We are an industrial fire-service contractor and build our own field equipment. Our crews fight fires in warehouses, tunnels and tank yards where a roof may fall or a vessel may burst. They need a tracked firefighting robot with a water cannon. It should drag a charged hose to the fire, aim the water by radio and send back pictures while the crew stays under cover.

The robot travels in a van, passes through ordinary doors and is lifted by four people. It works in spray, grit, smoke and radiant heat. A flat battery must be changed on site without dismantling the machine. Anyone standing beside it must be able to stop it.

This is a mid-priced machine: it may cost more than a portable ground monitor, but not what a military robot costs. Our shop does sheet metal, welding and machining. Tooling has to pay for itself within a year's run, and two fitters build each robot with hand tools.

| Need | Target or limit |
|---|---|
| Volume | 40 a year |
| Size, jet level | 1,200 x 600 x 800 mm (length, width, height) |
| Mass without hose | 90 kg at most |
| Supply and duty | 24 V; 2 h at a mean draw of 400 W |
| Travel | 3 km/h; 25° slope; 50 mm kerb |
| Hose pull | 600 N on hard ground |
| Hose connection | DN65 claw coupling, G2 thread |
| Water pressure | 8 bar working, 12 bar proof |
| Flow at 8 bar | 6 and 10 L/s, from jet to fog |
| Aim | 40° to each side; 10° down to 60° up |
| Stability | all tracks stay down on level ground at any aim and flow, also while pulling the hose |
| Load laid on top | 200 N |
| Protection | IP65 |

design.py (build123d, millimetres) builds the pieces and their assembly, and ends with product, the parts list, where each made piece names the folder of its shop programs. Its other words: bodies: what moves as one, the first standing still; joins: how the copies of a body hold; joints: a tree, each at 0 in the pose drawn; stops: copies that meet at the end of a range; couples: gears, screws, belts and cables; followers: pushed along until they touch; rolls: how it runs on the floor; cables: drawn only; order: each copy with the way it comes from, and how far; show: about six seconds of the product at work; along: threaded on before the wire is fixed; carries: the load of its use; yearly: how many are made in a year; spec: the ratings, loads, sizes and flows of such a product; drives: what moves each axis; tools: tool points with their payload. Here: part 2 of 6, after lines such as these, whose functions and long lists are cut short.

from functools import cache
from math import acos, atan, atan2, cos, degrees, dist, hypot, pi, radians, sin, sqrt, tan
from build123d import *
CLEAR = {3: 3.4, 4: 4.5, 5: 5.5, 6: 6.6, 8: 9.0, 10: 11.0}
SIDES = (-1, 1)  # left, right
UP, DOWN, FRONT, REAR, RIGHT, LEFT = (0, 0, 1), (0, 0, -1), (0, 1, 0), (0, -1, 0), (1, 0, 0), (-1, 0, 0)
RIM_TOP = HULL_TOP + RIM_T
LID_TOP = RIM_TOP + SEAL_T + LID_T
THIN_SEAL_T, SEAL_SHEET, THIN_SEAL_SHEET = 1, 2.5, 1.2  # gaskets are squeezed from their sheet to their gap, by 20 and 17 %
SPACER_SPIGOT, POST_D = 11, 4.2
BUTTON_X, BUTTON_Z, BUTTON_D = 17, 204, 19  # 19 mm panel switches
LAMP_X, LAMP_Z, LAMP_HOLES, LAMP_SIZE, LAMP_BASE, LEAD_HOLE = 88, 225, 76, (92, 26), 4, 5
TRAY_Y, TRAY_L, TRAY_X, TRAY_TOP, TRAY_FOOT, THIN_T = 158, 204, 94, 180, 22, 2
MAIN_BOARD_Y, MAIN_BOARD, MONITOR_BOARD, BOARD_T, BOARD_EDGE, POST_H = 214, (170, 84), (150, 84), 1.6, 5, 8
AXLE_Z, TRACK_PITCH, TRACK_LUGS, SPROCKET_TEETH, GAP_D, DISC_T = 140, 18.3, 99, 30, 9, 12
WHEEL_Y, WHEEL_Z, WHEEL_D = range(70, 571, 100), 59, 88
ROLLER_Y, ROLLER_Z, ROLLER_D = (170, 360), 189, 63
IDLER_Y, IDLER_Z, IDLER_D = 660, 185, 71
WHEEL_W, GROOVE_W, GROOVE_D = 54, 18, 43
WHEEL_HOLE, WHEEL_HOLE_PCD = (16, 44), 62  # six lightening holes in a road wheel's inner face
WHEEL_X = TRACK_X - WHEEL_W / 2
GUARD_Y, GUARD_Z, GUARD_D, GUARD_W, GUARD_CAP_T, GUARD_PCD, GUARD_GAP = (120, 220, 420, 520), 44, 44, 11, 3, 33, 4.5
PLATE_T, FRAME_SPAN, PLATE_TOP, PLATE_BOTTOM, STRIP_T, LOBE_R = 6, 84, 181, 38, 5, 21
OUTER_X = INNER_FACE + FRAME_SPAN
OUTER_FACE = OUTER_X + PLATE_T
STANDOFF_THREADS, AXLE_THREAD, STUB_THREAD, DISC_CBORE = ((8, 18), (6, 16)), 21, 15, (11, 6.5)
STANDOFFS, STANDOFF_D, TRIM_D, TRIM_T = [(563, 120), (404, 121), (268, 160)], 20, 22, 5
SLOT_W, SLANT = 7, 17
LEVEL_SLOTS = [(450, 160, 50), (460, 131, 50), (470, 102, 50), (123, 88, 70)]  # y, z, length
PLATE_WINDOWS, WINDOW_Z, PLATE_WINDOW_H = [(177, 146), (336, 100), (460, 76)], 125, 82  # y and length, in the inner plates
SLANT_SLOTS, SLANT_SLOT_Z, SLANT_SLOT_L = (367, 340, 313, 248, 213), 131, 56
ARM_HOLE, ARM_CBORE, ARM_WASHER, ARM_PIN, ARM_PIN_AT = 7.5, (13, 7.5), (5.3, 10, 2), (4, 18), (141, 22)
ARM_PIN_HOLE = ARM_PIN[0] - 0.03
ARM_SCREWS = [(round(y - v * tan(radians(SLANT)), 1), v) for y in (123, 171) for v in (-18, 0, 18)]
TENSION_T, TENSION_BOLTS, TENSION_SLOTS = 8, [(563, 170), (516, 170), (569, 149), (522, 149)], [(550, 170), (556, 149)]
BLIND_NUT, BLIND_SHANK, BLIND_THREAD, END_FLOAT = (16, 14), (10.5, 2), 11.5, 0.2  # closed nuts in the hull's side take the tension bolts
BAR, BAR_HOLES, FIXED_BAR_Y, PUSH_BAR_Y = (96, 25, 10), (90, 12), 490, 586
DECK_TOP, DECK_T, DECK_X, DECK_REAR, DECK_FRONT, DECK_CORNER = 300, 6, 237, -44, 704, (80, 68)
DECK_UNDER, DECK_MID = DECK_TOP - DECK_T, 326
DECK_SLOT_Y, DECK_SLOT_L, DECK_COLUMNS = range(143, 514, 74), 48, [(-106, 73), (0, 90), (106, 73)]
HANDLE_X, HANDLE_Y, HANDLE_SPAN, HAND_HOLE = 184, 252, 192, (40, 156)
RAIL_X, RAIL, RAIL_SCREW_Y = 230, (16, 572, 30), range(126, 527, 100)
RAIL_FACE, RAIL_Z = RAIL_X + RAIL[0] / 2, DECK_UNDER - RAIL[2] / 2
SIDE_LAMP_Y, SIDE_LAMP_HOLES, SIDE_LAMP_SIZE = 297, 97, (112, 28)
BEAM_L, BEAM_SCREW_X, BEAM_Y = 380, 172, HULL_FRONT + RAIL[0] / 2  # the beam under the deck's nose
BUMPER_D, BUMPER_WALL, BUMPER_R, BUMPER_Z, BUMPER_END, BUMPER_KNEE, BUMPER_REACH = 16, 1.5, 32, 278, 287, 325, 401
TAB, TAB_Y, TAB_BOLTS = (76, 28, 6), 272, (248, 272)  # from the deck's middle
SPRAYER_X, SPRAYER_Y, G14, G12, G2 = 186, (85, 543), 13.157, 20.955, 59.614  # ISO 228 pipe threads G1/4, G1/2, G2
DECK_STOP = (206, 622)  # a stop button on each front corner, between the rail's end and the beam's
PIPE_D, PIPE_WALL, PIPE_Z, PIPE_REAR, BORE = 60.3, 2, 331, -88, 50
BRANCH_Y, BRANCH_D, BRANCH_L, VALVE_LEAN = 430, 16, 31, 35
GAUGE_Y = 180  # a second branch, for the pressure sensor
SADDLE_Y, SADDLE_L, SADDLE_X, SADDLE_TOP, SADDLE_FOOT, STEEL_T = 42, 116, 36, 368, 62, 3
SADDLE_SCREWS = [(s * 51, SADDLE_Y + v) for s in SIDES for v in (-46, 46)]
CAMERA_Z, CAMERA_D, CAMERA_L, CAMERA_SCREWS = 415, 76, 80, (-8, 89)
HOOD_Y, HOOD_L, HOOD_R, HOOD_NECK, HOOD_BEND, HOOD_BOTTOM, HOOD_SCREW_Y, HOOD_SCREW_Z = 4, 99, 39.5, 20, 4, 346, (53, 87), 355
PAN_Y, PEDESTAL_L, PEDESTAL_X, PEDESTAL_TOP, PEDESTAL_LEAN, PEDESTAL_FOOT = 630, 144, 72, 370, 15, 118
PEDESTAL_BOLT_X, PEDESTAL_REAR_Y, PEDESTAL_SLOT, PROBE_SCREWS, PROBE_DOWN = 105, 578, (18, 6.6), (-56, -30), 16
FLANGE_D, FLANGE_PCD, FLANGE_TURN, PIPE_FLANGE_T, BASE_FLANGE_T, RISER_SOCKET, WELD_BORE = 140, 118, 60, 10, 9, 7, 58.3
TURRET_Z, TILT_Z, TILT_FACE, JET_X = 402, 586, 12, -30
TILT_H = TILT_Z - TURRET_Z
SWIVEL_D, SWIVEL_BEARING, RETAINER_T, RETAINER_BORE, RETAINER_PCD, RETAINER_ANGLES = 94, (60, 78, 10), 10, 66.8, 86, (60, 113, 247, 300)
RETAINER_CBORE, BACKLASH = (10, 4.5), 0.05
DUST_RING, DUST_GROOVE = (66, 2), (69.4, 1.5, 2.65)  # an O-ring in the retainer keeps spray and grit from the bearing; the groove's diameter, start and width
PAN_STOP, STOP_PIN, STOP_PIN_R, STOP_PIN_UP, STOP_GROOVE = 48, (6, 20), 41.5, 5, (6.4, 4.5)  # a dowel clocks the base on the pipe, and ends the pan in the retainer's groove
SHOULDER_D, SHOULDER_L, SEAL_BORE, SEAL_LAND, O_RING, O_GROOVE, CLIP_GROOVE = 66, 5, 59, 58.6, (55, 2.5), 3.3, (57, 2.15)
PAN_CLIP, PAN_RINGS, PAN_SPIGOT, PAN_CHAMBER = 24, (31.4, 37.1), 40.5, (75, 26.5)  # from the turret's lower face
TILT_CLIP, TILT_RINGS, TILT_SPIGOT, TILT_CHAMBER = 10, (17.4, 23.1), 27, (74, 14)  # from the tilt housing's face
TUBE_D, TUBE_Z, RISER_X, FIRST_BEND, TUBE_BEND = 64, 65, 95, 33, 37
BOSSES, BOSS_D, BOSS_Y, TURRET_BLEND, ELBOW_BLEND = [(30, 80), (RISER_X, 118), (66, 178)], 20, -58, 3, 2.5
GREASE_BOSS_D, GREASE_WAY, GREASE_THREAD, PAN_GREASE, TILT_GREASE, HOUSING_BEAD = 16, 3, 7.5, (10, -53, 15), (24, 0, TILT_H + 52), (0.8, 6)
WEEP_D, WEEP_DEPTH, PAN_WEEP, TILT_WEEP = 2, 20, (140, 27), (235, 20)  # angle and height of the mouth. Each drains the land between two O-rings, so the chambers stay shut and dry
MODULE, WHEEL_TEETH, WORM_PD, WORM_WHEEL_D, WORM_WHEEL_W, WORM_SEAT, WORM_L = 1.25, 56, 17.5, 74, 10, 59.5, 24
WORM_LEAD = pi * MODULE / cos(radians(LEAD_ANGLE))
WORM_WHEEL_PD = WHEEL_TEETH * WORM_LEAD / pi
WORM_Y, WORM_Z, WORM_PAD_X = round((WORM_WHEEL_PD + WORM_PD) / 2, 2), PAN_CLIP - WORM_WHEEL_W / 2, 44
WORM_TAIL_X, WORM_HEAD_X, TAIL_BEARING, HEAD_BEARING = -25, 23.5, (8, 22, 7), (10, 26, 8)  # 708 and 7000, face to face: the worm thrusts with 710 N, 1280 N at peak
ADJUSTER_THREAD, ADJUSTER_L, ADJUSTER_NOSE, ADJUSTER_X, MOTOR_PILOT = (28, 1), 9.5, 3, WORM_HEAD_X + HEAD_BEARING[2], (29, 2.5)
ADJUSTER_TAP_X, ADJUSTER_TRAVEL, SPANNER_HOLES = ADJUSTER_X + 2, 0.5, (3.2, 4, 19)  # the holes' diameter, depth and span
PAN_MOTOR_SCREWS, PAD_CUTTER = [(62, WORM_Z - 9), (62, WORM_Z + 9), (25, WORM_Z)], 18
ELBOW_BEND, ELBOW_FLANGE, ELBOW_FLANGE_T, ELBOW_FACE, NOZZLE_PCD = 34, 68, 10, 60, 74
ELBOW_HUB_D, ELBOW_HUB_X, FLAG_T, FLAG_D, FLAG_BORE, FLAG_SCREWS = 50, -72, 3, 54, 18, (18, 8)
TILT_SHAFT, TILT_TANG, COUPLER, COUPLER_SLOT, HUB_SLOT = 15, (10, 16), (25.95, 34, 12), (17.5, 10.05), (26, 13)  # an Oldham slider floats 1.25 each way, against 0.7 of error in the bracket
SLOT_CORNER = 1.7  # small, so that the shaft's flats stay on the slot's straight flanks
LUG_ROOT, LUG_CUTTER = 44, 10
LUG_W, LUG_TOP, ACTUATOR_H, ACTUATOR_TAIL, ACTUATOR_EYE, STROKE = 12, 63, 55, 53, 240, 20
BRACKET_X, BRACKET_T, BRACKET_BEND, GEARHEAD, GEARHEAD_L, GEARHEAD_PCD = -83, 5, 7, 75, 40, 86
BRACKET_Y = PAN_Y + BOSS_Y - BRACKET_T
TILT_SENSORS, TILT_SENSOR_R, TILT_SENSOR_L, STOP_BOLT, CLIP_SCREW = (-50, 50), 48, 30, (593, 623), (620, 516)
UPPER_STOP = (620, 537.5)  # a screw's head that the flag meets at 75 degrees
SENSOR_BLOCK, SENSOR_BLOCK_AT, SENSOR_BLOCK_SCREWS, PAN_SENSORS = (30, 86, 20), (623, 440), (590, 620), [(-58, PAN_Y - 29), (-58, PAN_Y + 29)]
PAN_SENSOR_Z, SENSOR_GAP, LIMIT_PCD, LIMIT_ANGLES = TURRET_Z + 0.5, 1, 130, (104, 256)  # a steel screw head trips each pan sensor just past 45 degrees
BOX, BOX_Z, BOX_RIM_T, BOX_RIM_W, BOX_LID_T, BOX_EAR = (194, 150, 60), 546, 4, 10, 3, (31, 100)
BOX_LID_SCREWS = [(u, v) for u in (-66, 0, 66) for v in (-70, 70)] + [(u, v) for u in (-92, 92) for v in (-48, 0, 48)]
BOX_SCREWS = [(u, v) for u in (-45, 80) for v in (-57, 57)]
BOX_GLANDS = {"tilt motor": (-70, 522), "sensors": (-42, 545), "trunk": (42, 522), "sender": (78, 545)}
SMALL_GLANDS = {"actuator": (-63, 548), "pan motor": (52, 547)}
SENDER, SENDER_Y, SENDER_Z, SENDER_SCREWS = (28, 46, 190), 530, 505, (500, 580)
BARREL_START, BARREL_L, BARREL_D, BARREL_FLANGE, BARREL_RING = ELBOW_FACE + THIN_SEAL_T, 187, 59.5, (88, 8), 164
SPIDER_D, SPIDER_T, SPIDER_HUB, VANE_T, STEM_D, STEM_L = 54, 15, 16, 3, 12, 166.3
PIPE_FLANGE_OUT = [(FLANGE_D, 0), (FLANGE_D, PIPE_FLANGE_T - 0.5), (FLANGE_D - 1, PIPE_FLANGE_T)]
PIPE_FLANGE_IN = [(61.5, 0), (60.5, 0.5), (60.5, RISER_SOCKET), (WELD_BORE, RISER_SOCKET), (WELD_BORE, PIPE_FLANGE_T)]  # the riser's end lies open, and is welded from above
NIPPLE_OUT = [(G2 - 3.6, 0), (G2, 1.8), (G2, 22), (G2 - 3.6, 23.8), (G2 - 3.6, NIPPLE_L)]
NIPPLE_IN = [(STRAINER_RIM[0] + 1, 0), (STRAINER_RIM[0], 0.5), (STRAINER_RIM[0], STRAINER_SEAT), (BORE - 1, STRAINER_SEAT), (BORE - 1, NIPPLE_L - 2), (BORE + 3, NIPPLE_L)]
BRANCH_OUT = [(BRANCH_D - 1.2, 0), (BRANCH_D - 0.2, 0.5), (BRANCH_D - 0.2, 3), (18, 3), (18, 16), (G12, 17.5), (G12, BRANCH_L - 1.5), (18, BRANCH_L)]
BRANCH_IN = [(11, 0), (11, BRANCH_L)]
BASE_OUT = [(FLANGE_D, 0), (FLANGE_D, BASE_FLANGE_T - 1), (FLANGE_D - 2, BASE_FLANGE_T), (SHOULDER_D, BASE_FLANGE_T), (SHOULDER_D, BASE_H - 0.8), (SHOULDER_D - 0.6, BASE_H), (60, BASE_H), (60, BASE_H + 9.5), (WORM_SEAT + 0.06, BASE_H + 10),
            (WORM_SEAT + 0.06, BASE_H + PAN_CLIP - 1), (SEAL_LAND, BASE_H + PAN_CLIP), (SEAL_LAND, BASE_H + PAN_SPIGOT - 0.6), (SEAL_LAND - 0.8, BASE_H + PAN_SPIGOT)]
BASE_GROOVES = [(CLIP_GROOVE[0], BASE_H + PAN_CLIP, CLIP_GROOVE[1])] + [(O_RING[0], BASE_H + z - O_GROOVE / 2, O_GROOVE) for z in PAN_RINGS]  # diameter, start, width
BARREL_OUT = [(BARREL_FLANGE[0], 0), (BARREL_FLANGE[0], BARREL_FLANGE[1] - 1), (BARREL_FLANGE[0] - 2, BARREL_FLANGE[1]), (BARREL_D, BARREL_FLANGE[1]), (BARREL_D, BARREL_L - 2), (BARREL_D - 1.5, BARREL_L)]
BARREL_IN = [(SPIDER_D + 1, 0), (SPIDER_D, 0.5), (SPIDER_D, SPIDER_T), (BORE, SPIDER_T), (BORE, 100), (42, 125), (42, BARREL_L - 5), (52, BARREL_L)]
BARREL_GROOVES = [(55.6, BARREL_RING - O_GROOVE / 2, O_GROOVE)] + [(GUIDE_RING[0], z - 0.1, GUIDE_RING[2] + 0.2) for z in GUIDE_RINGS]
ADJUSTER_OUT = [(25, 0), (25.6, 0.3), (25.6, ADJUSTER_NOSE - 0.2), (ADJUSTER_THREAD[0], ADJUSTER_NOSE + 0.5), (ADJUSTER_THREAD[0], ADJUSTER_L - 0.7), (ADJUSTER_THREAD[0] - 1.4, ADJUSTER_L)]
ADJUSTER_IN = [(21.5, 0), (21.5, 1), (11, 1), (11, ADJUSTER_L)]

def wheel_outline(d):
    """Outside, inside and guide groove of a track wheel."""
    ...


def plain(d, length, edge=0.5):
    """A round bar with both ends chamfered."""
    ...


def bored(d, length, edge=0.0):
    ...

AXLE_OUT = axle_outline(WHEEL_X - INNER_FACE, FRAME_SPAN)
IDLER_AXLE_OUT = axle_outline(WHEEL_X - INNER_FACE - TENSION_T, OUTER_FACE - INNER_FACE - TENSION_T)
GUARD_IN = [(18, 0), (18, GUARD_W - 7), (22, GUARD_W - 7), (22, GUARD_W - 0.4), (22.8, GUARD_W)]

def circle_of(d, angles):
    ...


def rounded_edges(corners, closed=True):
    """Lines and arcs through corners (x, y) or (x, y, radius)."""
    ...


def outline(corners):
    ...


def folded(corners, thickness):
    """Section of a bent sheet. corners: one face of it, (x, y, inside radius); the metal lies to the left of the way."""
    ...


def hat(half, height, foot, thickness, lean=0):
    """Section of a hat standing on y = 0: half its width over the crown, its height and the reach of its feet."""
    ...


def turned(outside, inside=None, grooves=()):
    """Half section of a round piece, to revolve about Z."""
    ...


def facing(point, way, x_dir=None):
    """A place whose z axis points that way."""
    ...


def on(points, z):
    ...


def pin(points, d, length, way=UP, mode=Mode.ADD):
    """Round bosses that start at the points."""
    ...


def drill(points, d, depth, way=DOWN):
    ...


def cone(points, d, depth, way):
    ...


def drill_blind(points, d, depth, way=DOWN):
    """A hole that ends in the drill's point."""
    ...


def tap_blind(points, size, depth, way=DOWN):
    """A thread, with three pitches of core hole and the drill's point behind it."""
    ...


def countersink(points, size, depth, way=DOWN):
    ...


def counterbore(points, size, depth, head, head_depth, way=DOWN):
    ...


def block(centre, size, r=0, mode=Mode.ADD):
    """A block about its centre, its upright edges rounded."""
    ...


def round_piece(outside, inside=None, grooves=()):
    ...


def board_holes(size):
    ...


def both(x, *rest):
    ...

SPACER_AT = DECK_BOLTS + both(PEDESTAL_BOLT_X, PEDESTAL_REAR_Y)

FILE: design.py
# ---- Track frames ----
def track_plate(outer):
    top, bottom = PLATE_TOP, PLATE_BOTTOM
    ears = [c for y in ROLLER_Y[::-1] for c in ((y + 25, top, 10), (y + 15, ROLLER_Z + 20, 17), (y - 15, ROLLER_Z + 20, 17), (y - 25, top, 10))]
    with BuildPart() as plate:
        with BuildSketch():
            add(outline([(88, top, 12), (78, 105, 20), (42, 64, 22), (54, bottom, 17), (287, bottom, 15), (298, 63, 8), (342, 63, 8), (353, bottom, 15), (594, bottom, 18), (611, 66, 20), (578, top, 8), *ears]))
            with Locations(*[(y, GUARD_Z) for y in GUARD_Y]):
                Circle(12)
            if outer:
                for y, z, length in LEVEL_SLOTS:
                    with Locations((y, z)):
                        SlotOverall(length, SLOT_W, mode=Mode.SUBTRACT)
                with Locations(*[(y, SLANT_SLOT_Z) for y in SLANT_SLOTS]):
                    SlotOverall(SLANT_SLOT_L, SLOT_W, rotation=90 + SLANT, mode=Mode.SUBTRACT)
            else:
                for y, length in PLATE_WINDOWS:
                    with Locations((y, WINDOW_Z)):
                        RectangleRounded(length, PLATE_WINDOW_H, 12, mode=Mode.SUBTRACT)
        extrude(amount=PLATE_T)
        drill([(y, WHEEL_Z, PLATE_T) for y in WHEEL_Y] + [(y, ROLLER_Z, PLATE_T) for y in ROLLER_Y], CLEAR[10], PLATE_T)
        drill(on(STANDOFFS, PLATE_T), CLEAR[6 if outer else 8], PLATE_T)
        drill(on(TENSION_BOLTS, PLATE_T), CLEAR[8], PLATE_T)
        tap_blind([(FIXED_BAR_Y + s * BAR_HOLES[1] / 2, top, PLATE_T / 2) for s in SIDES], 3, 8, REAR)
        if outer:
            drill([(y, GUARD_Z, PLATE_T) for y in GUARD_Y], CLEAR[8], PLATE_T)
            drill([(y, AXLE_Z + v, PLATE_T) for y, v in ARM_SCREWS], 5, PLATE_T)
            drill([(ARM_PIN_AT[0], AXLE_Z + ARM_PIN_AT[1], PLATE_T)], ARM_PIN_HOLE, PLATE_T)
    return plate.part


def make_outer_plate():
    return track_plate(outer=True)


def make_inner_plate():
    return track_plate(outer=False)


def make_axle_strip():
    with BuildPart() as strip:
        with BuildSketch():
            with Locations((0, -5)):
                Rectangle(2 * WHEEL_Y.step, 30)
            with GridLocations(WHEEL_Y.step, 0, 3, 1):
                Circle(LOBE_R)
            with Locations((0, GUARD_Z - WHEEL_Z)), GridLocations(WHEEL_Y.step, 0, 2, 1):
                Circle(12)
        extrude(amount=STRIP_T)
        drill([(k * WHEEL_Y.step, 0, STRIP_T) for k in (-1, 0, 1)], CLEAR[10], STRIP_T)
        drill(both(WHEEL_Y.step / 2, GUARD_Z - WHEEL_Z, STRIP_T), CLEAR[8], STRIP_T)
    return strip.part


def make_standoff():
    with BuildPart() as standoff:
        revolve(turned(plain(STANDOFF_D, FRAME_SPAN)), Axis.Z)
        tap_blind([(0, 0, 0)], *STANDOFF_THREADS[0], UP)
        tap_blind([(0, 0, FRAME_SPAN)], *STANDOFF_THREADS[1])
    return standoff.part


TRIM_OUT = [(TRIM_D, 0), (TRIM_D, TRIM_T - 1.5), (TRIM_D - 3, TRIM_T)]


def make_trim_washer():
    with BuildPart() as washer:
        revolve(turned(TRIM_OUT), Axis.Z)
        countersink([(0, 0, TRIM_T)], 6, TRIM_T)
    return washer.part


def make_tension_plate():
    with BuildPart() as plate:
        with BuildSketch():
            add(outline([(492, PLATE_TOP, 6), (507, 134, 6), (646, 134, 12), (IDLER_Y + 27, IDLER_Z + 21, 19), (IDLER_Y - 18, IDLER_Z + 21, 18), (610, PLATE_TOP, 10)]))
            with Locations(*TENSION_SLOTS):
                SlotOverall(94, CLEAR[8], mode=Mode.SUBTRACT)
        extrude(amount=TENSION_T)
        drill([(IDLER_Y, IDLER_Z, TENSION_T)], CLEAR[10], TENSION_T)
        drill([(PUSH_BAR_Y + s * BAR_HOLES[1] / 2, PLATE_TOP, TENSION_T / 2) for s in SIDES], 3, PLATE_TOP - TENSION_SLOTS[0][1], REAR)
    return plate.part


BAR_SCREWS = [(u * BAR_HOLES[0] / 2, v * BAR_HOLES[1] / 2) for u in SIDES for v in SIDES]


def make_tension_bar():
    with BuildPart() as bar:
        Box(*BAR)
        drill(on(BAR_SCREWS, BAR[2] / 2), CLEAR[3], BAR[2])
        drill([(0, -BAR[1] / 2, 0)], 6, BAR[1], FRONT)
    return bar.part


WHEEL_HOLES = circle_of(WHEEL_HOLE_PCD, range(0, 360, 60))


def make_road_wheel():
    with BuildPart() as wheel:
        revolve(turned(*wheel_outline(WHEEL_D)), Axis.Z)
        drill_blind(on(WHEEL_HOLES, 0), *WHEEL_HOLE, UP)
    return wheel.part


def make_top_roller():
    return round_piece(*wheel_outline(ROLLER_D))


def make_idler():
    return round_piece(*wheel_outline(IDLER_D))


def wheel_axle(outside):
    with BuildPart() as axle:
        revolve(turned(outside), Axis.Z)
        tap_blind([(0, 0, 0)], 10, AXLE_THREAD, UP)
        tap_blind([(0, 0, outside[-1][1])], 10, AXLE_THREAD)
    return axle.part


def make_wheel_axle():
    return wheel_axle(AXLE_OUT)


def make_idler_axle():
    return wheel_axle(IDLER_AXLE_OUT)


def spacer_outline(d, bore, length):
    return plain(d, length, 0.3), bored(bore, length)


WHEEL_SPACER = spacer_outline(22, 17.25, OUTER_X - WHEEL_X - WHEEL_W - END_FLOAT)
IDLER_SPACER = spacer_outline(22, 17.25, OUTER_FACE - WHEEL_X - WHEEL_W - END_FLOAT)
GUARD_SPACER = spacer_outline(12, 8.2, GUARD_GAP)
TENSION_SLEEVE = spacer_outline(16, 8.5, FRAME_SPAN - TENSION_T)  # passes each bolt's clamp on to the inner slide, so that the track is set from outside
SPACER_STEP, SPACER_H = LID_TOP - RIM_TOP, DECK_UNDER - RIM_TOP  # its spigot stands on the rim, so the deck doesn't load the gasket
DECK_SPACER = [(SPACER_SPIGOT - 0.6, 0), (SPACER_SPIGOT, 0.3), (SPACER_SPIGOT, SPACER_STEP), (16, SPACER_STEP), (16, SPACER_H - 0.3), (15.4, SPACER_H)], bored(CLEAR[6], SPACER_H)


def make_wheel_spacer():
    return round_piece(*WHEEL_SPACER)


def make_idler_spacer():
    return round_piece(*IDLER_SPACER)


def make_guard_spacer():
    return round_piece(*GUARD_SPACER)


def make_tension_sleeve():
    return round_piece(*TENSION_SLEEVE)


GUARD_HOLES = circle_of(GUARD_PCD, (0, 120, 240))


def make_guard_roller():
    with BuildPart() as roller:
        revolve(turned(plain(GUARD_D, GUARD_W), GUARD_IN), Axis.Z)
        drill(on(GUARD_HOLES, GUARD_W), 3, GUARD_W)
    return roller.part


def make_guard_cap():
    with BuildPart() as cap:
        pin([(0, 0, 0)], GUARD_D, GUARD_CAP_T)
        drill([(0, 0, GUARD_CAP_T)], 17, GUARD_CAP_T)
        countersink(on(GUARD_HOLES, GUARD_CAP_T), 3, GUARD_CAP_T)
    return cap.part


# ---- Deck ----
SPRAYERS = [(s * SPRAYER_X, y) for s in SIDES for y in SPRAYER_Y]
RAIL_SCREWS = [(s * RAIL_X, y) for s in SIDES for y in RAIL_SCREW_Y] + both(BEAM_SCREW_X, BEAM_Y)
HANDLE_SCREWS = [(s * HANDLE_X, HANDLE_Y + v * HANDLE_SPAN / 2) for s in SIDES for v in SIDES]


def make_deck():
    cut_x, cut_y = DECK_CORNER
    right = [(DECK_X - cut_x, DECK_REAR, 5), (DECK_X, DECK_REAR + cut_y, 5), (DECK_X, DECK_FRONT - cut_y, 5), (DECK_X - cut_x, DECK_FRONT, 5)]
    with BuildPart() as deck:
        with BuildSketch():
            add(outline(right + [(-x, y, r) for x, y, r in right[::-1]]))
            for x, width in DECK_COLUMNS:
                with Locations(*[(x, y) for y in DECK_SLOT_Y]):
                    RectangleRounded(width, DECK_SLOT_L, 5, mode=Mode.SUBTRACT)
            with Locations(*both(HANDLE_X, HANDLE_Y)):
                RectangleRounded(*HAND_HOLE, 6, mode=Mode.SUBTRACT)
            for s in SIDES:
                add(outline([(s * 172, 46, 4), (s * 108, 46, 4), (s * 108, -10, 4)]), mode=Mode.SUBTRACT)
                add(outline([(s * 212, 590, 4), (s * 138, 590, 4), (s * 138, 642, 4)]), mode=Mode.SUBTRACT)
        extrude(amount=DECK_T)
        drill(on(RAIL_SCREWS, DECK_T), CLEAR[5], DECK_T)
        drill(on(HANDLE_SCREWS, DECK_T), CLEAR[4], DECK_T)
        drill(on(SPACER_AT + both(PEDESTAL_BOLT_X, BEAM_Y), DECK_T), CLEAR[6], DECK_T)
        drill(on(SADDLE_SCREWS, DECK_T), 6, DECK_T)
        drill(on(SPRAYERS, DECK_T), 13.5, DECK_T)
        drill(on(both(*DECK_STOP), DECK_T), BUTTON_D + 0.3, DECK_T)
    return deck.part


def make_deck_rail():
    side, top = RAIL[0] / 2, RAIL[2] / 2
    with BuildPart() as rail:
        Box(*RAIL)
        tap_blind([(0, y - DECK_MID, top) for y in RAIL_SCREW_Y], 5, 11)
        drill([(side, s * y, BUMPER_Z - RAIL_Z) for s in SIDES for y in TAB_BOLTS], 8, RAIL[0], LEFT)
        drill([(side, SIDE_LAMP_Y - DECK_MID + s * SIDE_LAMP_HOLES / 2, 0) for s in SIDES], 3, RAIL[0], LEFT)
        drill([(side, SIDE_LAMP_Y - DECK_MID, 0)], LEAD_HOLE + 1.5, RAIL[0], LEFT)
    return rail.part


def make_deck_beam():
    top = RAIL[2] / 2
    with BuildPart() as beam:
        Box(BEAM_L, RAIL[0], RAIL[2])
        tap_blind(both(BEAM_SCREW_X, 0, top), 5, 11)
        tap_blind(both(PEDESTAL_BOLT_X, 0, top), 6, 19)
    return beam.part


def make_deck_spacer():
    return round_piece(*DECK_SPACER)


BUMPER_SHOULDER = RAIL_X - (BUMPER_REACH - BUMPER_KNEE)
BUMPER_PATH = [(-RAIL_X, BUMPER_END), (-RAIL_X, BUMPER_KNEE, BUMPER_R), (-BUMPER_SHOULDER, BUMPER_REACH, BUMPER_R), (BUMPER_SHOULDER, BUMPER_REACH, BUMPER_R), (RAIL_X, BUMPER_KNEE, BUMPER_R), (RAIL_X, BUMPER_END)]


def make_bumper():
    with BuildPart() as bumper:
        with BuildSketch(Plane((*BUMPER_PATH[0], 0), z_dir=FRONT)):
            Circle(BUMPER_D / 2)
            Circle(BUMPER_D / 2 - BUMPER_WALL, mode=Mode.SUBTRACT)
        sweep(path=Wire(rounded_edges(BUMPER_PATH, closed=False)))
    return bumper.part


def make_bumper_tab():
    with BuildPart() as tab:
        block((0, 0, TAB[2] / 2), TAB, 5)
        drill([(y - TAB_Y, 0, TAB[2]) for y in TAB_BOLTS], CLEAR[8], TAB[2])
    return tab.part


# ---- Waterway ----
def mitred_tube(start, end, mitre_at_start):
    """A tube along Z with one end cut at 45 degrees through the origin."""
    with BuildPart() as tube:
        revolve(turned([(PIPE_D, start), (PIPE_D, end)], [(PIPE_D - 2 * PIPE_WALL, start), (PIPE_D - 2 * PIPE_WALL, end)]), Axis.Z)
        split(bisect_by=Plane((0, 0, 0), z_dir=(0, 1, 1)), keep=Keep.TOP if mitre_at_start else Keep.BOTTOM)
    return tube.part


PIPE_L, RISER_L = PAN_Y - PIPE_REAR, PEDESTAL_TOP + RISER_SOCKET - PIPE_Z


def make_deck_pipe():
    with BuildPart() as pipe:
        add(mitred_tube(-PIPE_L, PIPE_D, False))
        drill([(-PIPE_D / 2, 0, y - PAN_Y) for y in (BRANCH_Y, GAUGE_Y)], BRANCH_D, 6, RIGHT)
    return pipe.part


def make_riser():
    return mitred_tube(-PIPE_D, RISER_L, True)


FLANGE_BOLTS = circle_of(FLANGE_PCD, range(FLANGE_TURN, 360, 90))
TAPPED_BOLTS, THROUGH_BOLTS = FLANGE_BOLTS[1:3], FLANGE_BOLTS[::3]  # the two under the turret come from below, and their nuts slide in from the side
STOP_PIN_AT = [(0, -STOP_PIN_R)]


def make_pipe_flange():
    with BuildPart() as flange:
        revolve(turned(PIPE_FLANGE_OUT, PIPE_FLANGE_IN), Axis.Z)
        drill(on(TAPPED_BOLTS, PIPE_FLANGE_T), 10, PIPE_FLANGE_T)
        drill(on(THROUGH_BOLTS, PIPE_FLANGE_T), CLEAR[10], PIPE_FLANGE_T)
        drill(on(STOP_PIN_AT, PIPE_FLANGE_T), STOP_PIN[0] + 0.2, PIPE_FLANGE_T)
    return flange.part


def make_flange_gasket():
    with BuildPart() as gasket:
        revolve(turned(bored(FLANGE_D, SEAL_SHEET), bored(WELD_BORE + 0.7, SEAL_SHEET)), Axis.Z)
        drill(on(STOP_PIN_AT, SEAL_SHEET), CLEAR[6], SEAL_SHEET)
        drill(on(FLANGE_BOLTS, SEAL_SHEET), CLEAR[10], SEAL_SHEET)
    return gasket.part

def make_inlet_nipple():
    return round_piece(NIPPLE_OUT, NIPPLE_IN)  # G2 for the DN65 coupling


def make_branch_nipple():
    return round_piece(BRANCH_OUT, BRANCH_IN)  # G1/2 for the spray valve and the pressure sensor


PEDESTAL_H = PEDESTAL_TOP - DECK_TOP
PROBE_WAY = (-cos(radians(PEDESTAL_LEAN)), 0, sin(radians(PEDESTAL_LEAN)))
PROBE_X, PROBE_H = -PEDESTAL_X - PROBE_DOWN * tan(radians(PEDESTAL_LEAN)), PEDESTAL_H - PROBE_DOWN


def make_pedestal():
    with BuildPart() as pedestal:
        with BuildSketch(Plane.XZ):
            add(hat(PEDESTAL_X, PEDESTAL_H, PEDESTAL_FOOT, STEEL_T, PEDESTAL_LEAN))
        extrude(amount=PEDESTAL_L / 2, both=True)
        drill([(0, 0, PEDESTAL_H)], PIPE_D + 0.5, STEEL_T)
        drill(on(FLANGE_BOLTS, PEDESTAL_H), CLEAR[10], STEEL_T)
        with BuildSketch():
            with Locations(*[(s * PEDESTAL_BOLT_X, y - PAN_Y) for s in SIDES for y in (PEDESTAL_REAR_Y, BEAM_Y)]):
                SlotOverall(*PEDESTAL_SLOT, rotation=90)
        extrude(amount=STEEL_T, mode=Mode.SUBTRACT)
        with Locations(*[Plane((PROBE_X, y, PROBE_H), z_dir=PROBE_WAY) for y in PROBE_SCREWS]):
            Hole(3 / 2, STEEL_T)
    return pedestal.part


def make_pedestal_rib():
    lean, top, inner = radians(PEDESTAL_LEAN), PEDESTAL_H - STEEL_T, PIPE_D / 2 + 5
    wall = lambda z: PEDESTAL_X + (PEDESTAL_H - z) * tan(lean) - STEEL_T / cos(lean)
    with BuildPart() as rib:
        with BuildSketch():
            add(outline([(inner, 6, 3), (wall(6), 6), (wall(top - 6), top - 6), (wall(top) - 6, top), (inner, top)]))
        extrude(amount=STEEL_T)
    return rib.part


SADDLE_H, WELD_NUT_HOLE = SADDLE_TOP - DECK_TOP, 7  # DIN 929 M5


def make_saddle():
    with BuildPart() as saddle:
        with BuildSketch(Plane.XZ):
            add(hat(SADDLE_X, SADDLE_H, SADDLE_FOOT, STEEL_T))
        extrude(amount=SADDLE_L / 2, both=True)
        drill([(x, y - SADDLE_Y, STEEL_T) for x, y in SADDLE_SCREWS], CLEAR[6], STEEL_T)
        drill([(0, y - SADDLE_Y, SADDLE_H) for y in CAMERA_SCREWS], 3, STEEL_T)
        for s in SIDES:
            drill([(s * SADDLE_X, y - SADDLE_Y, HOOD_SCREW_Z - DECK_TOP) for y in HOOD_SCREW_Y], WELD_NUT_HOLE, STEEL_T, (-s, 0, 0))
    return saddle.part


def make_saddle_end():
    r, axis = PIPE_D / 2 + 0.1, PIPE_Z - DECK_TOP
    with BuildPart() as end:
        with BuildSketch():
            add(outline([(SADDLE_X, 0), (SADDLE_X, SADDLE_H, 2 * STEEL_T), (-SADDLE_X, SADDLE_H, 2 * STEEL_T), (-SADDLE_X, 0), (-r, 0), (-r, axis + r, r), (r, axis + r, r), (r, 0)]))
        extrude(amount=STEEL_T)
    return end.part


def make_camera_hood():
    neck, t = radians(HOOD_NECK), THIN_T

    def edge(radius, half, bend):
        """From the right foot over the arch to the left one."""
        x, z = radius * cos(neck), -radius * sin(neck)
        knee = (half, z - (x - half) / tan(neck), bend)
        feet = [rounded_edges([(s * half, HOOD_BOTTOM - CAMERA_Z), (s * knee[0], *knee[1:]), (s * x, z)], closed=False) for s in SIDES]
        return [*feet[0], *feet[1], Edge.make_three_point_arc((x, z), (0, radius), (-x, z))]

    soles = [Edge.make_line((s * SADDLE_X, HOOD_BOTTOM - CAMERA_Z), (s * (SADDLE_X + t), HOOD_BOTTOM - CAMERA_Z)) for s in SIDES]
    with BuildPart() as hood:
        with BuildSketch(Plane.XZ):
            add(Face(Wire.combine(edge(HOOD_R, SADDLE_X, HOOD_BEND + t) + edge(HOOD_R + t, SADDLE_X + t, HOOD_BEND) + soles)[0]))
        extrude(amount=HOOD_L, dir=FRONT)
        drill([(SADDLE_X + t, y - HOOD_Y, HOOD_SCREW_Z - CAMERA_Z) for y in HOOD_SCREW_Y], CLEAR[5], 2 * (SADDLE_X + t), LEFT)
    return hood.part


# ---- Monitor ----
RETAINER_HOLES = circle_of(RETAINER_PCD, RETAINER_ANGLES)
PAN_RETAINER_HOLES = [(-v, u) for u, v in RETAINER_HOLES]
NOZZLE_BOLTS = circle_of(NOZZLE_PCD, range(45, 360, 90))
LIMIT_SCREWS = circle_of(LIMIT_PCD, LIMIT_ANGLES)
DRAFT = 2


def make_pan_base():
    with BuildPart() as base:
        revolve(turned(BASE_OUT, bored(BORE, BASE_OUT[-1][1], 0.5), BASE_GROOVES), Axis.Z)
        drill(on(FLANGE_BOLTS, BASE_FLANGE_T), CLEAR[10], BASE_FLANGE_T)
        drill(on(PAN_RETAINER_HOLES, BASE_FLANGE_T), 7.5, BASE_FLANGE_T)  # way in for the retainer's screws
        drill(on(LIMIT_SCREWS, BASE_FLANGE_T), 4, BASE_FLANGE_T)
        drill(on(STOP_PIN_AT, BASE_FLANGE_T), STOP_PIN[0] - 0.02, BASE_FLANGE_T)
    return base.part


def stop_groove():
    with BuildSketch(Plane.XY.offset(RETAINER_T)) as groove:
        SlotArc(Edge.make_circle(STOP_PIN_R, start_angle=180 - PAN_STOP, end_angle=180 + PAN_STOP), STOP_GROOVE[0])
    return groove.sketch


def make_retainer():
    with BuildPart() as ring:
        revolve(turned(plain(SWIVEL_D, RETAINER_T, 0.8), bored(RETAINER_BORE, RETAINER_T, 0.4)), Axis.Z)
        drill([(0, 0, DUST_GROOVE[1])], DUST_GROOVE[0], DUST_GROOVE[2], UP)
        counterbore(on(RETAINER_HOLES, RETAINER_T), 4, RETAINER_T, *RETAINER_CBORE)
        extrude(stop_groove(), STOP_GROOVE[1], dir=DOWN, mode=Mode.SUBTRACT)
    return ring.part


def wheel_section(z):
    """Outline of the throated worm wheel at that height from the worm's axis, with a tooth on the x axis."""
    deepest, throat = (sqrt((WORM_PD / 2 + k * MODULE) ** 2 - z * z) for k in (1.25, -1))
    root, tip = WORM_Y - deepest, min(WORM_Y - throat, WORM_WHEEL_D / 2)

    def flank(r, side):
        """How far from the gap's middle the worm's thread sweeps at radius r, as an angle."""
        angles = []
        for k in range(41):
            out = root + (r - root) * k / 40
            y, aside = WORM_Y - out, sqrt(max(r * r - out * out, 0))
            thread = WORM_LEAD * atan2(z, y) / 2 / pi + side * (WORM_LEAD / 4 + BACKLASH / 2 - (hypot(y, z) - WORM_PD / 2) * tan(radians(20)))
            angles += [side * (atan2(w, out) - (w - thread) / (WORM_WHEEL_PD / 2)) for w in (-aside, aside)]
        return side * max(angles)

    gap = [(r, flank(r, side)) for side in SIDES for r in (root, (root + tip) / 2, tip)[::side]]
    edges = []
    for k in range(WHEEL_TEETH):
        this, following = ([(r * cos(a + (2 * n + 1) * pi / WHEEL_TEETH), r * sin(a + (2 * n + 1) * pi / WHEEL_TEETH)) for r, a in gap] for n in (k, k + 1))
        edges += [Edge.make_three_point_arc(*this[:3]), Edge.make_line(*this[2:4]), Edge.make_three_point_arc(*this[3:]), Edge.make_line(this[5], following[0])]
    return Pos(0, 0, z) * Face(Wire(edges))


WORM_HUB = (SHOULDER_D, PAN_CLIP - WORM_WHEEL_W - SWIVEL_BEARING[2])


def make_worm_wheel():
    with BuildPart() as wheel:
        loft([wheel_section(k * WORM_WHEEL_W / 4) for k in range(-2, 3)])
        pin([(0, 0, -WORM_WHEEL_W / 2)], WORM_HUB[0], WORM_HUB[1], DOWN)
        drill([(0, 0, WORM_WHEEL_W / 2)], WORM_SEAT, WORM_WHEEL_W + WORM_HUB[1])
        cone([(0, 0, -WORM_WHEEL_W / 2 - WORM_HUB[1])], WORM_SEAT + 1.2, WORM_SEAT / 2 + 0.6, UP)
    return wheel.part


WORM_D, WORM_ROOT, WORM_END, TANG = WORM_PD + 2 * MODULE, WORM_PD - 2.5 * MODULE, 42, (3, 5)
WORM_TIP = WORM_LEAD / 2 - 2.5 * MODULE * tan(radians(20)) + BACKLASH  # width of the groove's floor
WORM_OUT = [(7.2, WORM_TAIL_X), (8, WORM_TAIL_X + 0.4), (8, WORM_TAIL_X + TAIL_BEARING[2]), (12, WORM_TAIL_X + TAIL_BEARING[2]), (12, -WORM_L / 2), (WORM_D, -WORM_L / 2), (WORM_D, WORM_L / 2),
            (14, WORM_L / 2), (14, WORM_HEAD_X), (10, WORM_HEAD_X), (10, WORM_END - 0.5), (9, WORM_END)]


def make_worm():
    outer, root = WORM_D / 2 + 0.2, WORM_ROOT / 2
    mouth = WORM_TIP / 2 + (outer - root) * tan(radians(20))
    section = Plane.XZ * outline([(root, -WORM_TIP / 2), (outer, -mouth), (outer, mouth), (root, WORM_TIP / 2)])
    groove = Solid.sweep(section, Wire([Edge.make_helix(WORM_LEAD, WORM_LEAD, root)]), is_frenet=True)
    with BuildPart() as worm:
        revolve(turned(WORM_OUT), Axis.Z)
        for k in range(-4, 4):
            add(Pos(0, 0, k * WORM_LEAD) * groove, mode=Mode.SUBTRACT)
        block((0, 0, WORM_END - TANG[1] / 2), (TANG[0], 14, TANG[1]), mode=Mode.SUBTRACT)
    return worm.part


def make_worm_adjuster():
    d, depth, span = SPANNER_HOLES
    with BuildPart() as adjuster:
        revolve(turned(ADJUSTER_OUT, ADJUSTER_IN), Axis.Z)
        drill_blind(both(span / 2, 0, ADJUSTER_L), d, depth)
    return adjuster.part


def swivel_bore(chamber, spigot):
    """Bearing seat, gear or circlip chamber and seal bore of a swivel, from its face inward."""
    _, seat, width = SWIVEL_BEARING
    return [(seat + 1, 0), (seat, 0.5), (seat, width), (chamber[0], width), chamber, (SEAL_BORE + 1.6, chamber[1]), (SEAL_BORE, chamber[1] + 0.8), (SEAL_BORE, spigot + 0.5)]


PAN_BORE, TILT_BORE = swivel_bore(PAN_CHAMBER, PAN_SPIGOT), swivel_bore(TILT_CHAMBER, TILT_SPIGOT)
TILT_PLANE = Plane((TILT_FACE, 0, TILT_H), x_dir=FRONT, z_dir=RIGHT)
TILT_AXIS = Axis((0, 0, TILT_H), RIGHT)
TURRET_PATH = [(0, 10), (0, TUBE_Z, FIRST_BEND), (RISER_X, TUBE_Z, TUBE_BEND), (RISER_X, TILT_H, TUBE_BEND), (TILT_FACE + 10, TILT_H)]
WORM_BLOCK, WORM_PAD_Y = (-32, WORM_PAD_X + 4, 1, 38, 69), 27  # x from, to; z from, to; reach in y
WORM_BORES = [(MOTOR_PILOT[0], WORM_PAD_X - MOTOR_PILOT[1] - 0.3), (ADJUSTER_THREAD[0] - ADJUSTER_THREAD[1], ADJUSTER_X - 0.5),
              (HEAD_BEARING[1], WORM_HEAD_X - ADJUSTER_TRAVEL), (TAIL_BEARING[1], WORM_TAIL_X), (15, WORM_TAIL_X - 1)]  # diameter, x of the floor
GREASE_DEPTH = 19


def weep(plane, angle, height, rings):
    """A weep hole's mouth, and its way to the land between a swivel's O-rings."""
    mouth, land = (plane.from_local_coords((*circle_of(d, [angle])[0], z)) for d, z in ((SWIVEL_D, height), (SEAL_BORE, sum(rings) / 2)))
    return mouth, (land - mouth).normalized()


WEEPS = [weep(Plane.XY, *PAN_WEEP, PAN_RINGS), weep(TILT_PLANE, *TILT_WEEP, TILT_RINGS)]


def turret_tube(d):
    return Solid.sweep(Face(Wire.make_circle(d / 2, Plane.XY.offset(TURRET_PATH[0][1]))), Plane.XZ * Wire(rounded_edges(TURRET_PATH, closed=False)))


def turret_casting(stock=0):
    """The turret's outside, with so much stock on the faces that are machined."""
    x0, x1, z0, z1, reach = WORM_BLOCK
    lean = tan(radians(DRAFT))
    r, (proud, wide) = SWIVEL_D / 2, HOUSING_BEAD
    ridge, bead = stock and stock + r * lean, [(r, 0.5), (r + 1.2 * proud, 0.5 + wide / 2, 4), (r, 0.5 + wide)]
    with BuildPart() as casting:
        add(turret_tube(TUBE_D))
        with BuildSketch(Plane.XZ):
            with Locations(*BOSSES):
                Circle(BOSS_D / 2 - BOSS_Y * lean)
        extrude(amount=stock - BOSS_Y, taper=DRAFT)
        fillet(casting.edges(Select.NEW), TURRET_BLEND)
        for plane, axis, length, foot in ((Plane.XY.rotated((0, 0, 90)), Axis.Z, 31, bead), (TILT_PLANE, TILT_AXIS, 24, [])):
            with BuildPart():
                revolve(plane * (Plane.XZ * outline([(0, -ridge), (r, -ridge), *foot, (r, length, 8), (20, length + 24), (0, length + 24)])), axis)
                for s in SIDES if stock else ():
                    split(bisect_by=Plane(plane.from_local_coords((0, 0, -ridge)), z_dir=plane.z_dir + plane.x_dir * s * lean))
            fillet(casting.edges(Select.NEW), TURRET_BLEND)
        with BuildSketch(Plane.XZ):
            with Locations(((x0 + x1) / 2, (z0 + z1) / 2)):
                RectangleRounded(x1 - x0, z1 - z0, 3)
        extrude(amount=-reach, taper=1.5)
        for at, way, dome in ((Vector(PAN_GREASE) + Vector(REAR) * stock, FRONT, 0), (Vector(TILT_GREASE), DOWN, 0.3)):  # bosses of the grease plugs
            boss = outline([(0, 0), (GREASE_BOSS_D / 2, dome, 5 * dome), (GREASE_BOSS_D / 2 + 0.5, 12 + stock), (0, 12 + stock)])
            revolve(facing(at, way) * (Plane.XZ * boss), Axis(at, way))
    return casting.part


def make_turret():
    with BuildPart() as turret:
        add(turret_casting())
        add(turret_tube(BORE), mode=Mode.SUBTRACT)
        revolve(turned(PAN_BORE), Axis.Z, mode=Mode.SUBTRACT)
        revolve(TILT_PLANE * turned(TILT_BORE), TILT_AXIS, mode=Mode.SUBTRACT)
        block((WORM_PAD_X + 5, WORM_PAD_Y + 25, WORM_Z), (10, 50, 40), mode=Mode.SUBTRACT)
        drill([(WORM_PAD_X, WORM_PAD_Y, WORM_Z)], PAD_CUTTER, 10, RIGHT)
        for d, floor in WORM_BORES + [(ADJUSTER_THREAD[0], ADJUSTER_TAP_X)]:
            drill([(WORM_PAD_X, WORM_Y, WORM_Z)], d, WORM_PAD_X - floor, LEFT)
        tap_blind([(WORM_PAD_X, y, z) for y, z in PAN_MOTOR_SCREWS], 4, 10, LEFT)
        tap_blind(on(PAN_RETAINER_HOLES, 0), 4, 8, UP)
        tap_blind([(TILT_FACE, u, TILT_H + v) for u, v in RETAINER_HOLES], 4, 8, RIGHT)
        tap_blind([(x, BOSS_Y, z) for x, z in BOSSES], 6, 13, FRONT)
        for at, way in ((PAN_GREASE, FRONT), (TILT_GREASE, DOWN)):
            tap_blind([at], 6, GREASE_THREAD, way)
            drill([at], GREASE_WAY, GREASE_DEPTH, way)
        for mouth, way in WEEPS:
            drill([mouth - way], WEEP_D, WEEP_DEPTH + 1, tuple(way))
    return turret.part


SPIGOT_PLANE = Plane((TILT_FACE, 0, 0), x_dir=FRONT, z_dir=RIGHT)
SPIGOT_OUT = [(60, 0), (60, TILT_CLIP), (SEAL_LAND, TILT_CLIP), (SEAL_LAND, TILT_SPIGOT - 0.5), (SEAL_LAND - 1, TILT_SPIGOT)]
SPIGOT_GROOVES = [(CLIP_GROOVE[0], TILT_CLIP, CLIP_GROOVE[1])] + [(O_RING[0], z - O_GROOVE / 2, O_GROOVE) for z in TILT_RINGS]
FLAG_HOLES = [(u * FLAG_SCREWS[0], v * FLAG_SCREWS[1]) for u in SIDES for v in SIDES]
LUG_L = 15


def elbow_tube(d, start, end):
    path = Wire(rounded_edges([(start, 0), (JET_X, 0, ELBOW_BEND), (JET_X, end)], closed=False))
    return Solid.sweep(Face(Wire.make_circle(d / 2, Plane.YZ.offset(start))), path)


def elbow_casting(stock=0):
    """The outlet elbow's outside without its spigot, with so much stock on the faces that are machined."""
    lean, half, face = tan(radians(DRAFT)), ELBOW_FLANGE / 2, ELBOW_FACE + stock
    back, front = ELBOW_FACE - ELBOW_FLANGE_T, stock and half * lean
    with BuildPart() as casting:
        add(elbow_tube(TUBE_D - 2, TILT_FACE - 1, back + 2))
        revolve(SPIGOT_PLANE * turned([(SHOULDER_D - 10, -SHOULDER_L - 6), (SHOULDER_D + stock, 0.4 * stock - SHOULDER_L), (SHOULDER_D + stock, -0.8), (SHOULDER_D + stock - 0.6, 0)]), Axis.X)
        hub = [(ELBOW_HUB_D, ELBOW_HUB_X - stock), (ELBOW_HUB_D + 4, JET_X + 18)]
        revolve(Plane.YZ * turned([(0.1, ELBOW_HUB_X - stock - front)] + hub if stock else hub), Axis.X)
        with BuildPart():
            extrude(Plane.XZ.offset(-back + 2) * outline([(JET_X - half - half * lean, 0), (JET_X - half, -half, 8), (JET_X + half, -half, 8), (JET_X + half + half * lean, 0), (JET_X + half, half, 8), (JET_X - half, half, 8)]), 20, dir=FRONT)
            extrude(Plane.YZ.offset(JET_X) * outline([(back - half * lean, 0), (back, -half), (face, -half), (face + front, 0), (face, half), (back, half)]), ELBOW_FLANGE, both=True, mode=Mode.INTERSECT)
        fillet(casting.edges(Select.NEW), ELBOW_BLEND)
        foot = LUG_TOP - 25
        with BuildPart():
            extrude(Plane.YZ.offset(JET_X) * outline([(ELBOW_FACE - LUG_L - foot * lean, 20), (face, 20), (face - (stock and foot * lean), LUG_TOP), (ELBOW_FACE - LUG_L, LUG_TOP, 5)]), LUG_W, both=True)
            extrude(Plane.XZ * outline([(JET_X + s * (LUG_W / 2 + 1.5 + (LUG_TOP - z) * lean), z) for s, z in ((-1, 20), (1, 20), (1, LUG_TOP), (-1, LUG_TOP))]), 2 * face, dir=FRONT, mode=Mode.INTERSECT)
    return casting.part


def make_outlet_elbow():
    with BuildPart() as elbow:
        add(elbow_casting())
        revolve(SPIGOT_PLANE * turned(SPIGOT_OUT, grooves=SPIGOT_GROOVES), Axis.X)
        add(elbow_tube(BORE, TILT_FACE + TILT_SPIGOT + 1, ELBOW_FACE + 1), mode=Mode.SUBTRACT)
        with BuildSketch(Plane.XZ.offset(-ELBOW_FACE)):
            with Locations(*[(JET_X + s * (LUG_W + LUG_CUTTER) / 2, LUG_TOP) for s in SIDES]):
                SlotCenterToCenter(2 * (LUG_TOP - LUG_ROOT), LUG_CUTTER, rotation=90)
        extrude(amount=LUG_L + 2, mode=Mode.SUBTRACT)
        block((ELBOW_HUB_X, 0, 0), (2 * HUB_SLOT[1], HUB_SLOT[0], 2 * ELBOW_HUB_D), mode=Mode.SUBTRACT)
        tap_blind([(ELBOW_HUB_X, u, v) for u, v in FLAG_HOLES], 4, 9, RIGHT)
        drill([(JET_X + u, ELBOW_FACE, v) for u, v in NOZZLE_BOLTS], 6, ELBOW_FLANGE_T + 1, REAR)
        drill([(JET_X + LUG_W / 2, ACTUATOR_TAIL, ACTUATOR_H)], 6.1, LUG_W, LEFT)
    return elbow.part


def make_tilt_coupler():
    with BuildPart() as slider:
        block((0, 0, COUPLER[2] / 2), COUPLER, 2)
        block((0, 0, COUPLER[2] / 2), (*COUPLER_SLOT, COUPLER[2]), SLOT_CORNER, Mode.SUBTRACT)
    return slider.part


FLAG_FINGERS = [(-27.5, 53, 5), (171, 50.5, 19)]  # angle, reach and back of the root: one passes the sensors, one meets both stops


def make_tilt_flag():
    with BuildPart() as flag:
        with BuildSketch():
            Circle(FLAG_D / 2)
            for angle, reach, root in FLAG_FINGERS:
                add(Rot(0, 0, angle) * outline([(0, -5), (reach, -5), (reach, 5), (0, root)]))
        extrude(amount=FLAG_T)
        drill([(0, 0, 0)], FLAG_BORE, FLAG_T, UP)
        countersink(on(FLAG_HOLES, 0), 4, FLAG_T, UP)
    return flag.part


GEARHEAD_SCREWS = circle_of(GEARHEAD_PCD, range(0, 360, 90))
TILT_SENSOR_AT = circle_of(2 * TILT_SENSOR_R, TILT_SENSORS)
BRACKET_BOTTOM, BRACKET_TOP, BRACKET_END = 428, 636, 110


def make_head_bracket():
    low, high = BOX_Z - 70, BOX_Z + 70
    with BuildPart() as bracket:
        with BuildSketch(Plane.XY.offset(BRACKET_BOTTOM)):
            add(folded([(BRACKET_X, PAN_Y + 56), (BRACKET_X, BRACKET_Y, BRACKET_BEND), (BRACKET_END, BRACKET_Y)], BRACKET_T))
        extrude(amount=BRACKET_TOP + 2 - BRACKET_BOTTOM)
        side = [(BRACKET_Y - 1, BRACKET_BOTTOM), (PAN_Y + 2, BRACKET_BOTTOM, 6), (PAN_Y + 2, TILT_Z - 58, 6), (PAN_Y + 44, TILT_Z - 43, 6), (PAN_Y + 54, TILT_Z, 6), (PAN_Y + 44, TILT_Z + 43, 6), (PAN_Y + 15, BRACKET_TOP, 6), (BRACKET_Y - 1, BRACKET_TOP)]
        extrude(Plane.YZ.offset(BRACKET_X - 1) * outline(side), 200, dir=RIGHT, mode=Mode.INTERSECT)
        rear = [(BRACKET_X - 1, BRACKET_BOTTOM), (BRACKET_X + 28, BRACKET_BOTTOM, 5), (BRACKET_X + 28, low - 3, 5), (BRACKET_END, low - 3, 8), (BRACKET_END, high, 8), (BRACKET_X + 28, high, 5), (BRACKET_X + 28, BRACKET_TOP, 5), (BRACKET_X - 1, BRACKET_TOP)]
        extrude(Plane.XZ.offset(1 - BRACKET_Y) * outline(rear), 200, dir=FRONT, mode=Mode.INTERSECT)
        drill([(BRACKET_X, PAN_Y, TILT_Z)], 30.2, BRACKET_T, RIGHT)
        drill([(BRACKET_X, PAN_Y + u, TILT_Z + v) for u, v in GEARHEAD_SCREWS], 5, BRACKET_T, RIGHT)
        drill([(BRACKET_X, *CLIP_SCREW)], 4, BRACKET_T, RIGHT)
        drill([(BRACKET_X, PAN_Y + u, TILT_Z + v) for u, v in TILT_SENSOR_AT], 8, BRACKET_T, RIGHT)
        drill([(BRACKET_X, *STOP_BOLT)], CLEAR[10], BRACKET_T, RIGHT)
        drill([(BRACKET_X, *UPPER_STOP)], 6, BRACKET_T, RIGHT)
        drill([(BRACKET_X, y, SENSOR_BLOCK_AT[1]) for y in SENSOR_BLOCK_SCREWS], CLEAR[6], BRACKET_T, RIGHT)
        countersink([(x, BRACKET_Y, TURRET_Z + z) for x, z in BOSSES], 6, BRACKET_T, FRONT)
        drill([(u, BRACKET_Y, BOX_Z + v) for u, v in BOX_SCREWS], 4, BRACKET_T, FRONT)
    return bracket.part


SENSOR_BLOCK_X = BRACKET_X + BRACKET_T + SENSOR_BLOCK[0] / 2


def make_sensor_block():
    with BuildPart() as holder:
        Box(*SENSOR_BLOCK)
        tap_blind([(-SENSOR_BLOCK[0] / 2, y - SENSOR_BLOCK_AT[0], 0) for y in SENSOR_BLOCK_SCREWS], 6, 13, RIGHT)
        drill([(x - SENSOR_BLOCK_X, y - SENSOR_BLOCK_AT[0], SENSOR_BLOCK[2] / 2) for x, y in PAN_SENSORS], 5, SENSOR_BLOCK[2])
    return holder.part


def make_control_box():
    """Its floor lies on the bracket, and z points to the lid."""
    width, height, depth = BOX
    t, bend = THIN_T, 2 * THIN_T
    with BuildPart() as box:
        for plane, span, run in ((Plane.XZ, width, height), (Plane.YZ, height, width)):
            with BuildSketch(plane):
                add(folded([(-span / 2, depth), (-span / 2, 0, t), (span / 2, 0, t), (span / 2, depth)], t))
            extrude(amount=run / 2 - bend - 1, both=True)
        for s in SIDES:  # the walls reach on to the corners, which are welded shut
            block((s * (width - t) / 2, 0, (depth + bend + 1) / 2), (t, height - 2 * t - 0.4, depth - bend - 1))
            block((0, s * (height - t) / 2, (depth + bend + 1) / 2), (width - 2 * t - 0.4, t, depth - bend - 1))
        drill(on(BOX_SCREWS, t), CLEAR[4], t)
        drill(on(board_holes(MONITOR_BOARD), t), POST_D, t)
        for glands, d in ((BOX_GLANDS, 16.3), (SMALL_GLANDS, 12.3)):
            drill([(x, -height / 2, BRACKET_Y - y) for x, y in glands.values()], d, t, FRONT)
        drill([(width / 2, z - BOX_Z, BRACKET_Y - SENDER_Y) for z in SENDER_SCREWS], CLEAR[4], t, LEFT)
    return box.part


def box_frame(thickness, hole):
    with BuildPart() as frame:
        block((0, 0, thickness / 2), (BOX[0], BOX[1], thickness), 2)
        block((0, 0, thickness / 2), (BOX[0] - 2 * BOX_RIM_W, BOX[1] - 2 * BOX_RIM_W, thickness), 4, Mode.SUBTRACT)
        drill(on(BOX_LID_SCREWS, thickness), hole, thickness)
    return frame.part


def make_box_rim():
    return box_frame(BOX_RIM_T, 3)


def make_box_gasket():
    return box_frame(THIN_SEAL_SHEET, CLEAR[3])


def make_box_lid():
    u, v, reach, ear = BOX[0] / 2, BOX[1] / 2, BOX[0] / 2 + BOX_EAR[0], BOX_EAR[1] / 2
    with BuildPart() as lid:
        with BuildSketch():
            add(outline([(-u, -v, 2), (u, -v, 2), (u, -ear, 2), (reach - 10, -ear, 2), (reach, 10 - ear, 2), (reach, ear - 10, 2), (reach - 10, ear, 2), (u, ear, 2), (u, v, 2), (-u, v, 2)]))
        extrude(amount=BOX_LID_T)
        countersink(on(BOX_LID_SCREWS, BOX_LID_T), 3, BOX_LID_T)
    return lid.part


# ---- Nozzle ----
def make_nozzle_barrel():
    with BuildPart() as barrel:
        revolve(turned(BARREL_OUT, BARREL_IN, BARREL_GROOVES), Axis.Z)
        drill(on(NOZZLE_BOLTS, BARREL_FLANGE[1]), CLEAR[6], BARREL_FLANGE[1])
    return barrel.part


def make_nozzle_gasket():
    t = THIN_SEAL_SHEET
    with BuildPart() as gasket:
        block((0, 0, t / 2), (ELBOW_FLANGE, ELBOW_FLANGE, t), 8)
        drill([(0, 0, t)], BORE, t)
        drill(on(NOZZLE_BOLTS, t), CLEAR[6], t)
    return gasket.part


@cache
def spider_windows():
    with BuildSketch() as windows:
        Circle(BORE / 2 - 0.5)
        Circle(SPIDER_HUB / 2, mode=Mode.SUBTRACT)
        for angle in (90, 210, 330):
            Rectangle(BORE, VANE_T, rotation=angle, align=(Align.MIN, Align.CENTER), mode=Mode.SUBTRACT)
        fillet(windows.vertices(), 3.5)
    return windows.sketch


SPIDER_OUT = plain(SPIDER_D + 0.05, SPIDER_T, 0.4)


def make_spider():
    with BuildPart() as spider:
        revolve(turned(SPIDER_OUT, bored(8, SPIDER_T)), Axis.Z)
        extrude(spider_windows(), SPIDER_T, mode=Mode.SUBTRACT)
    return spider.part
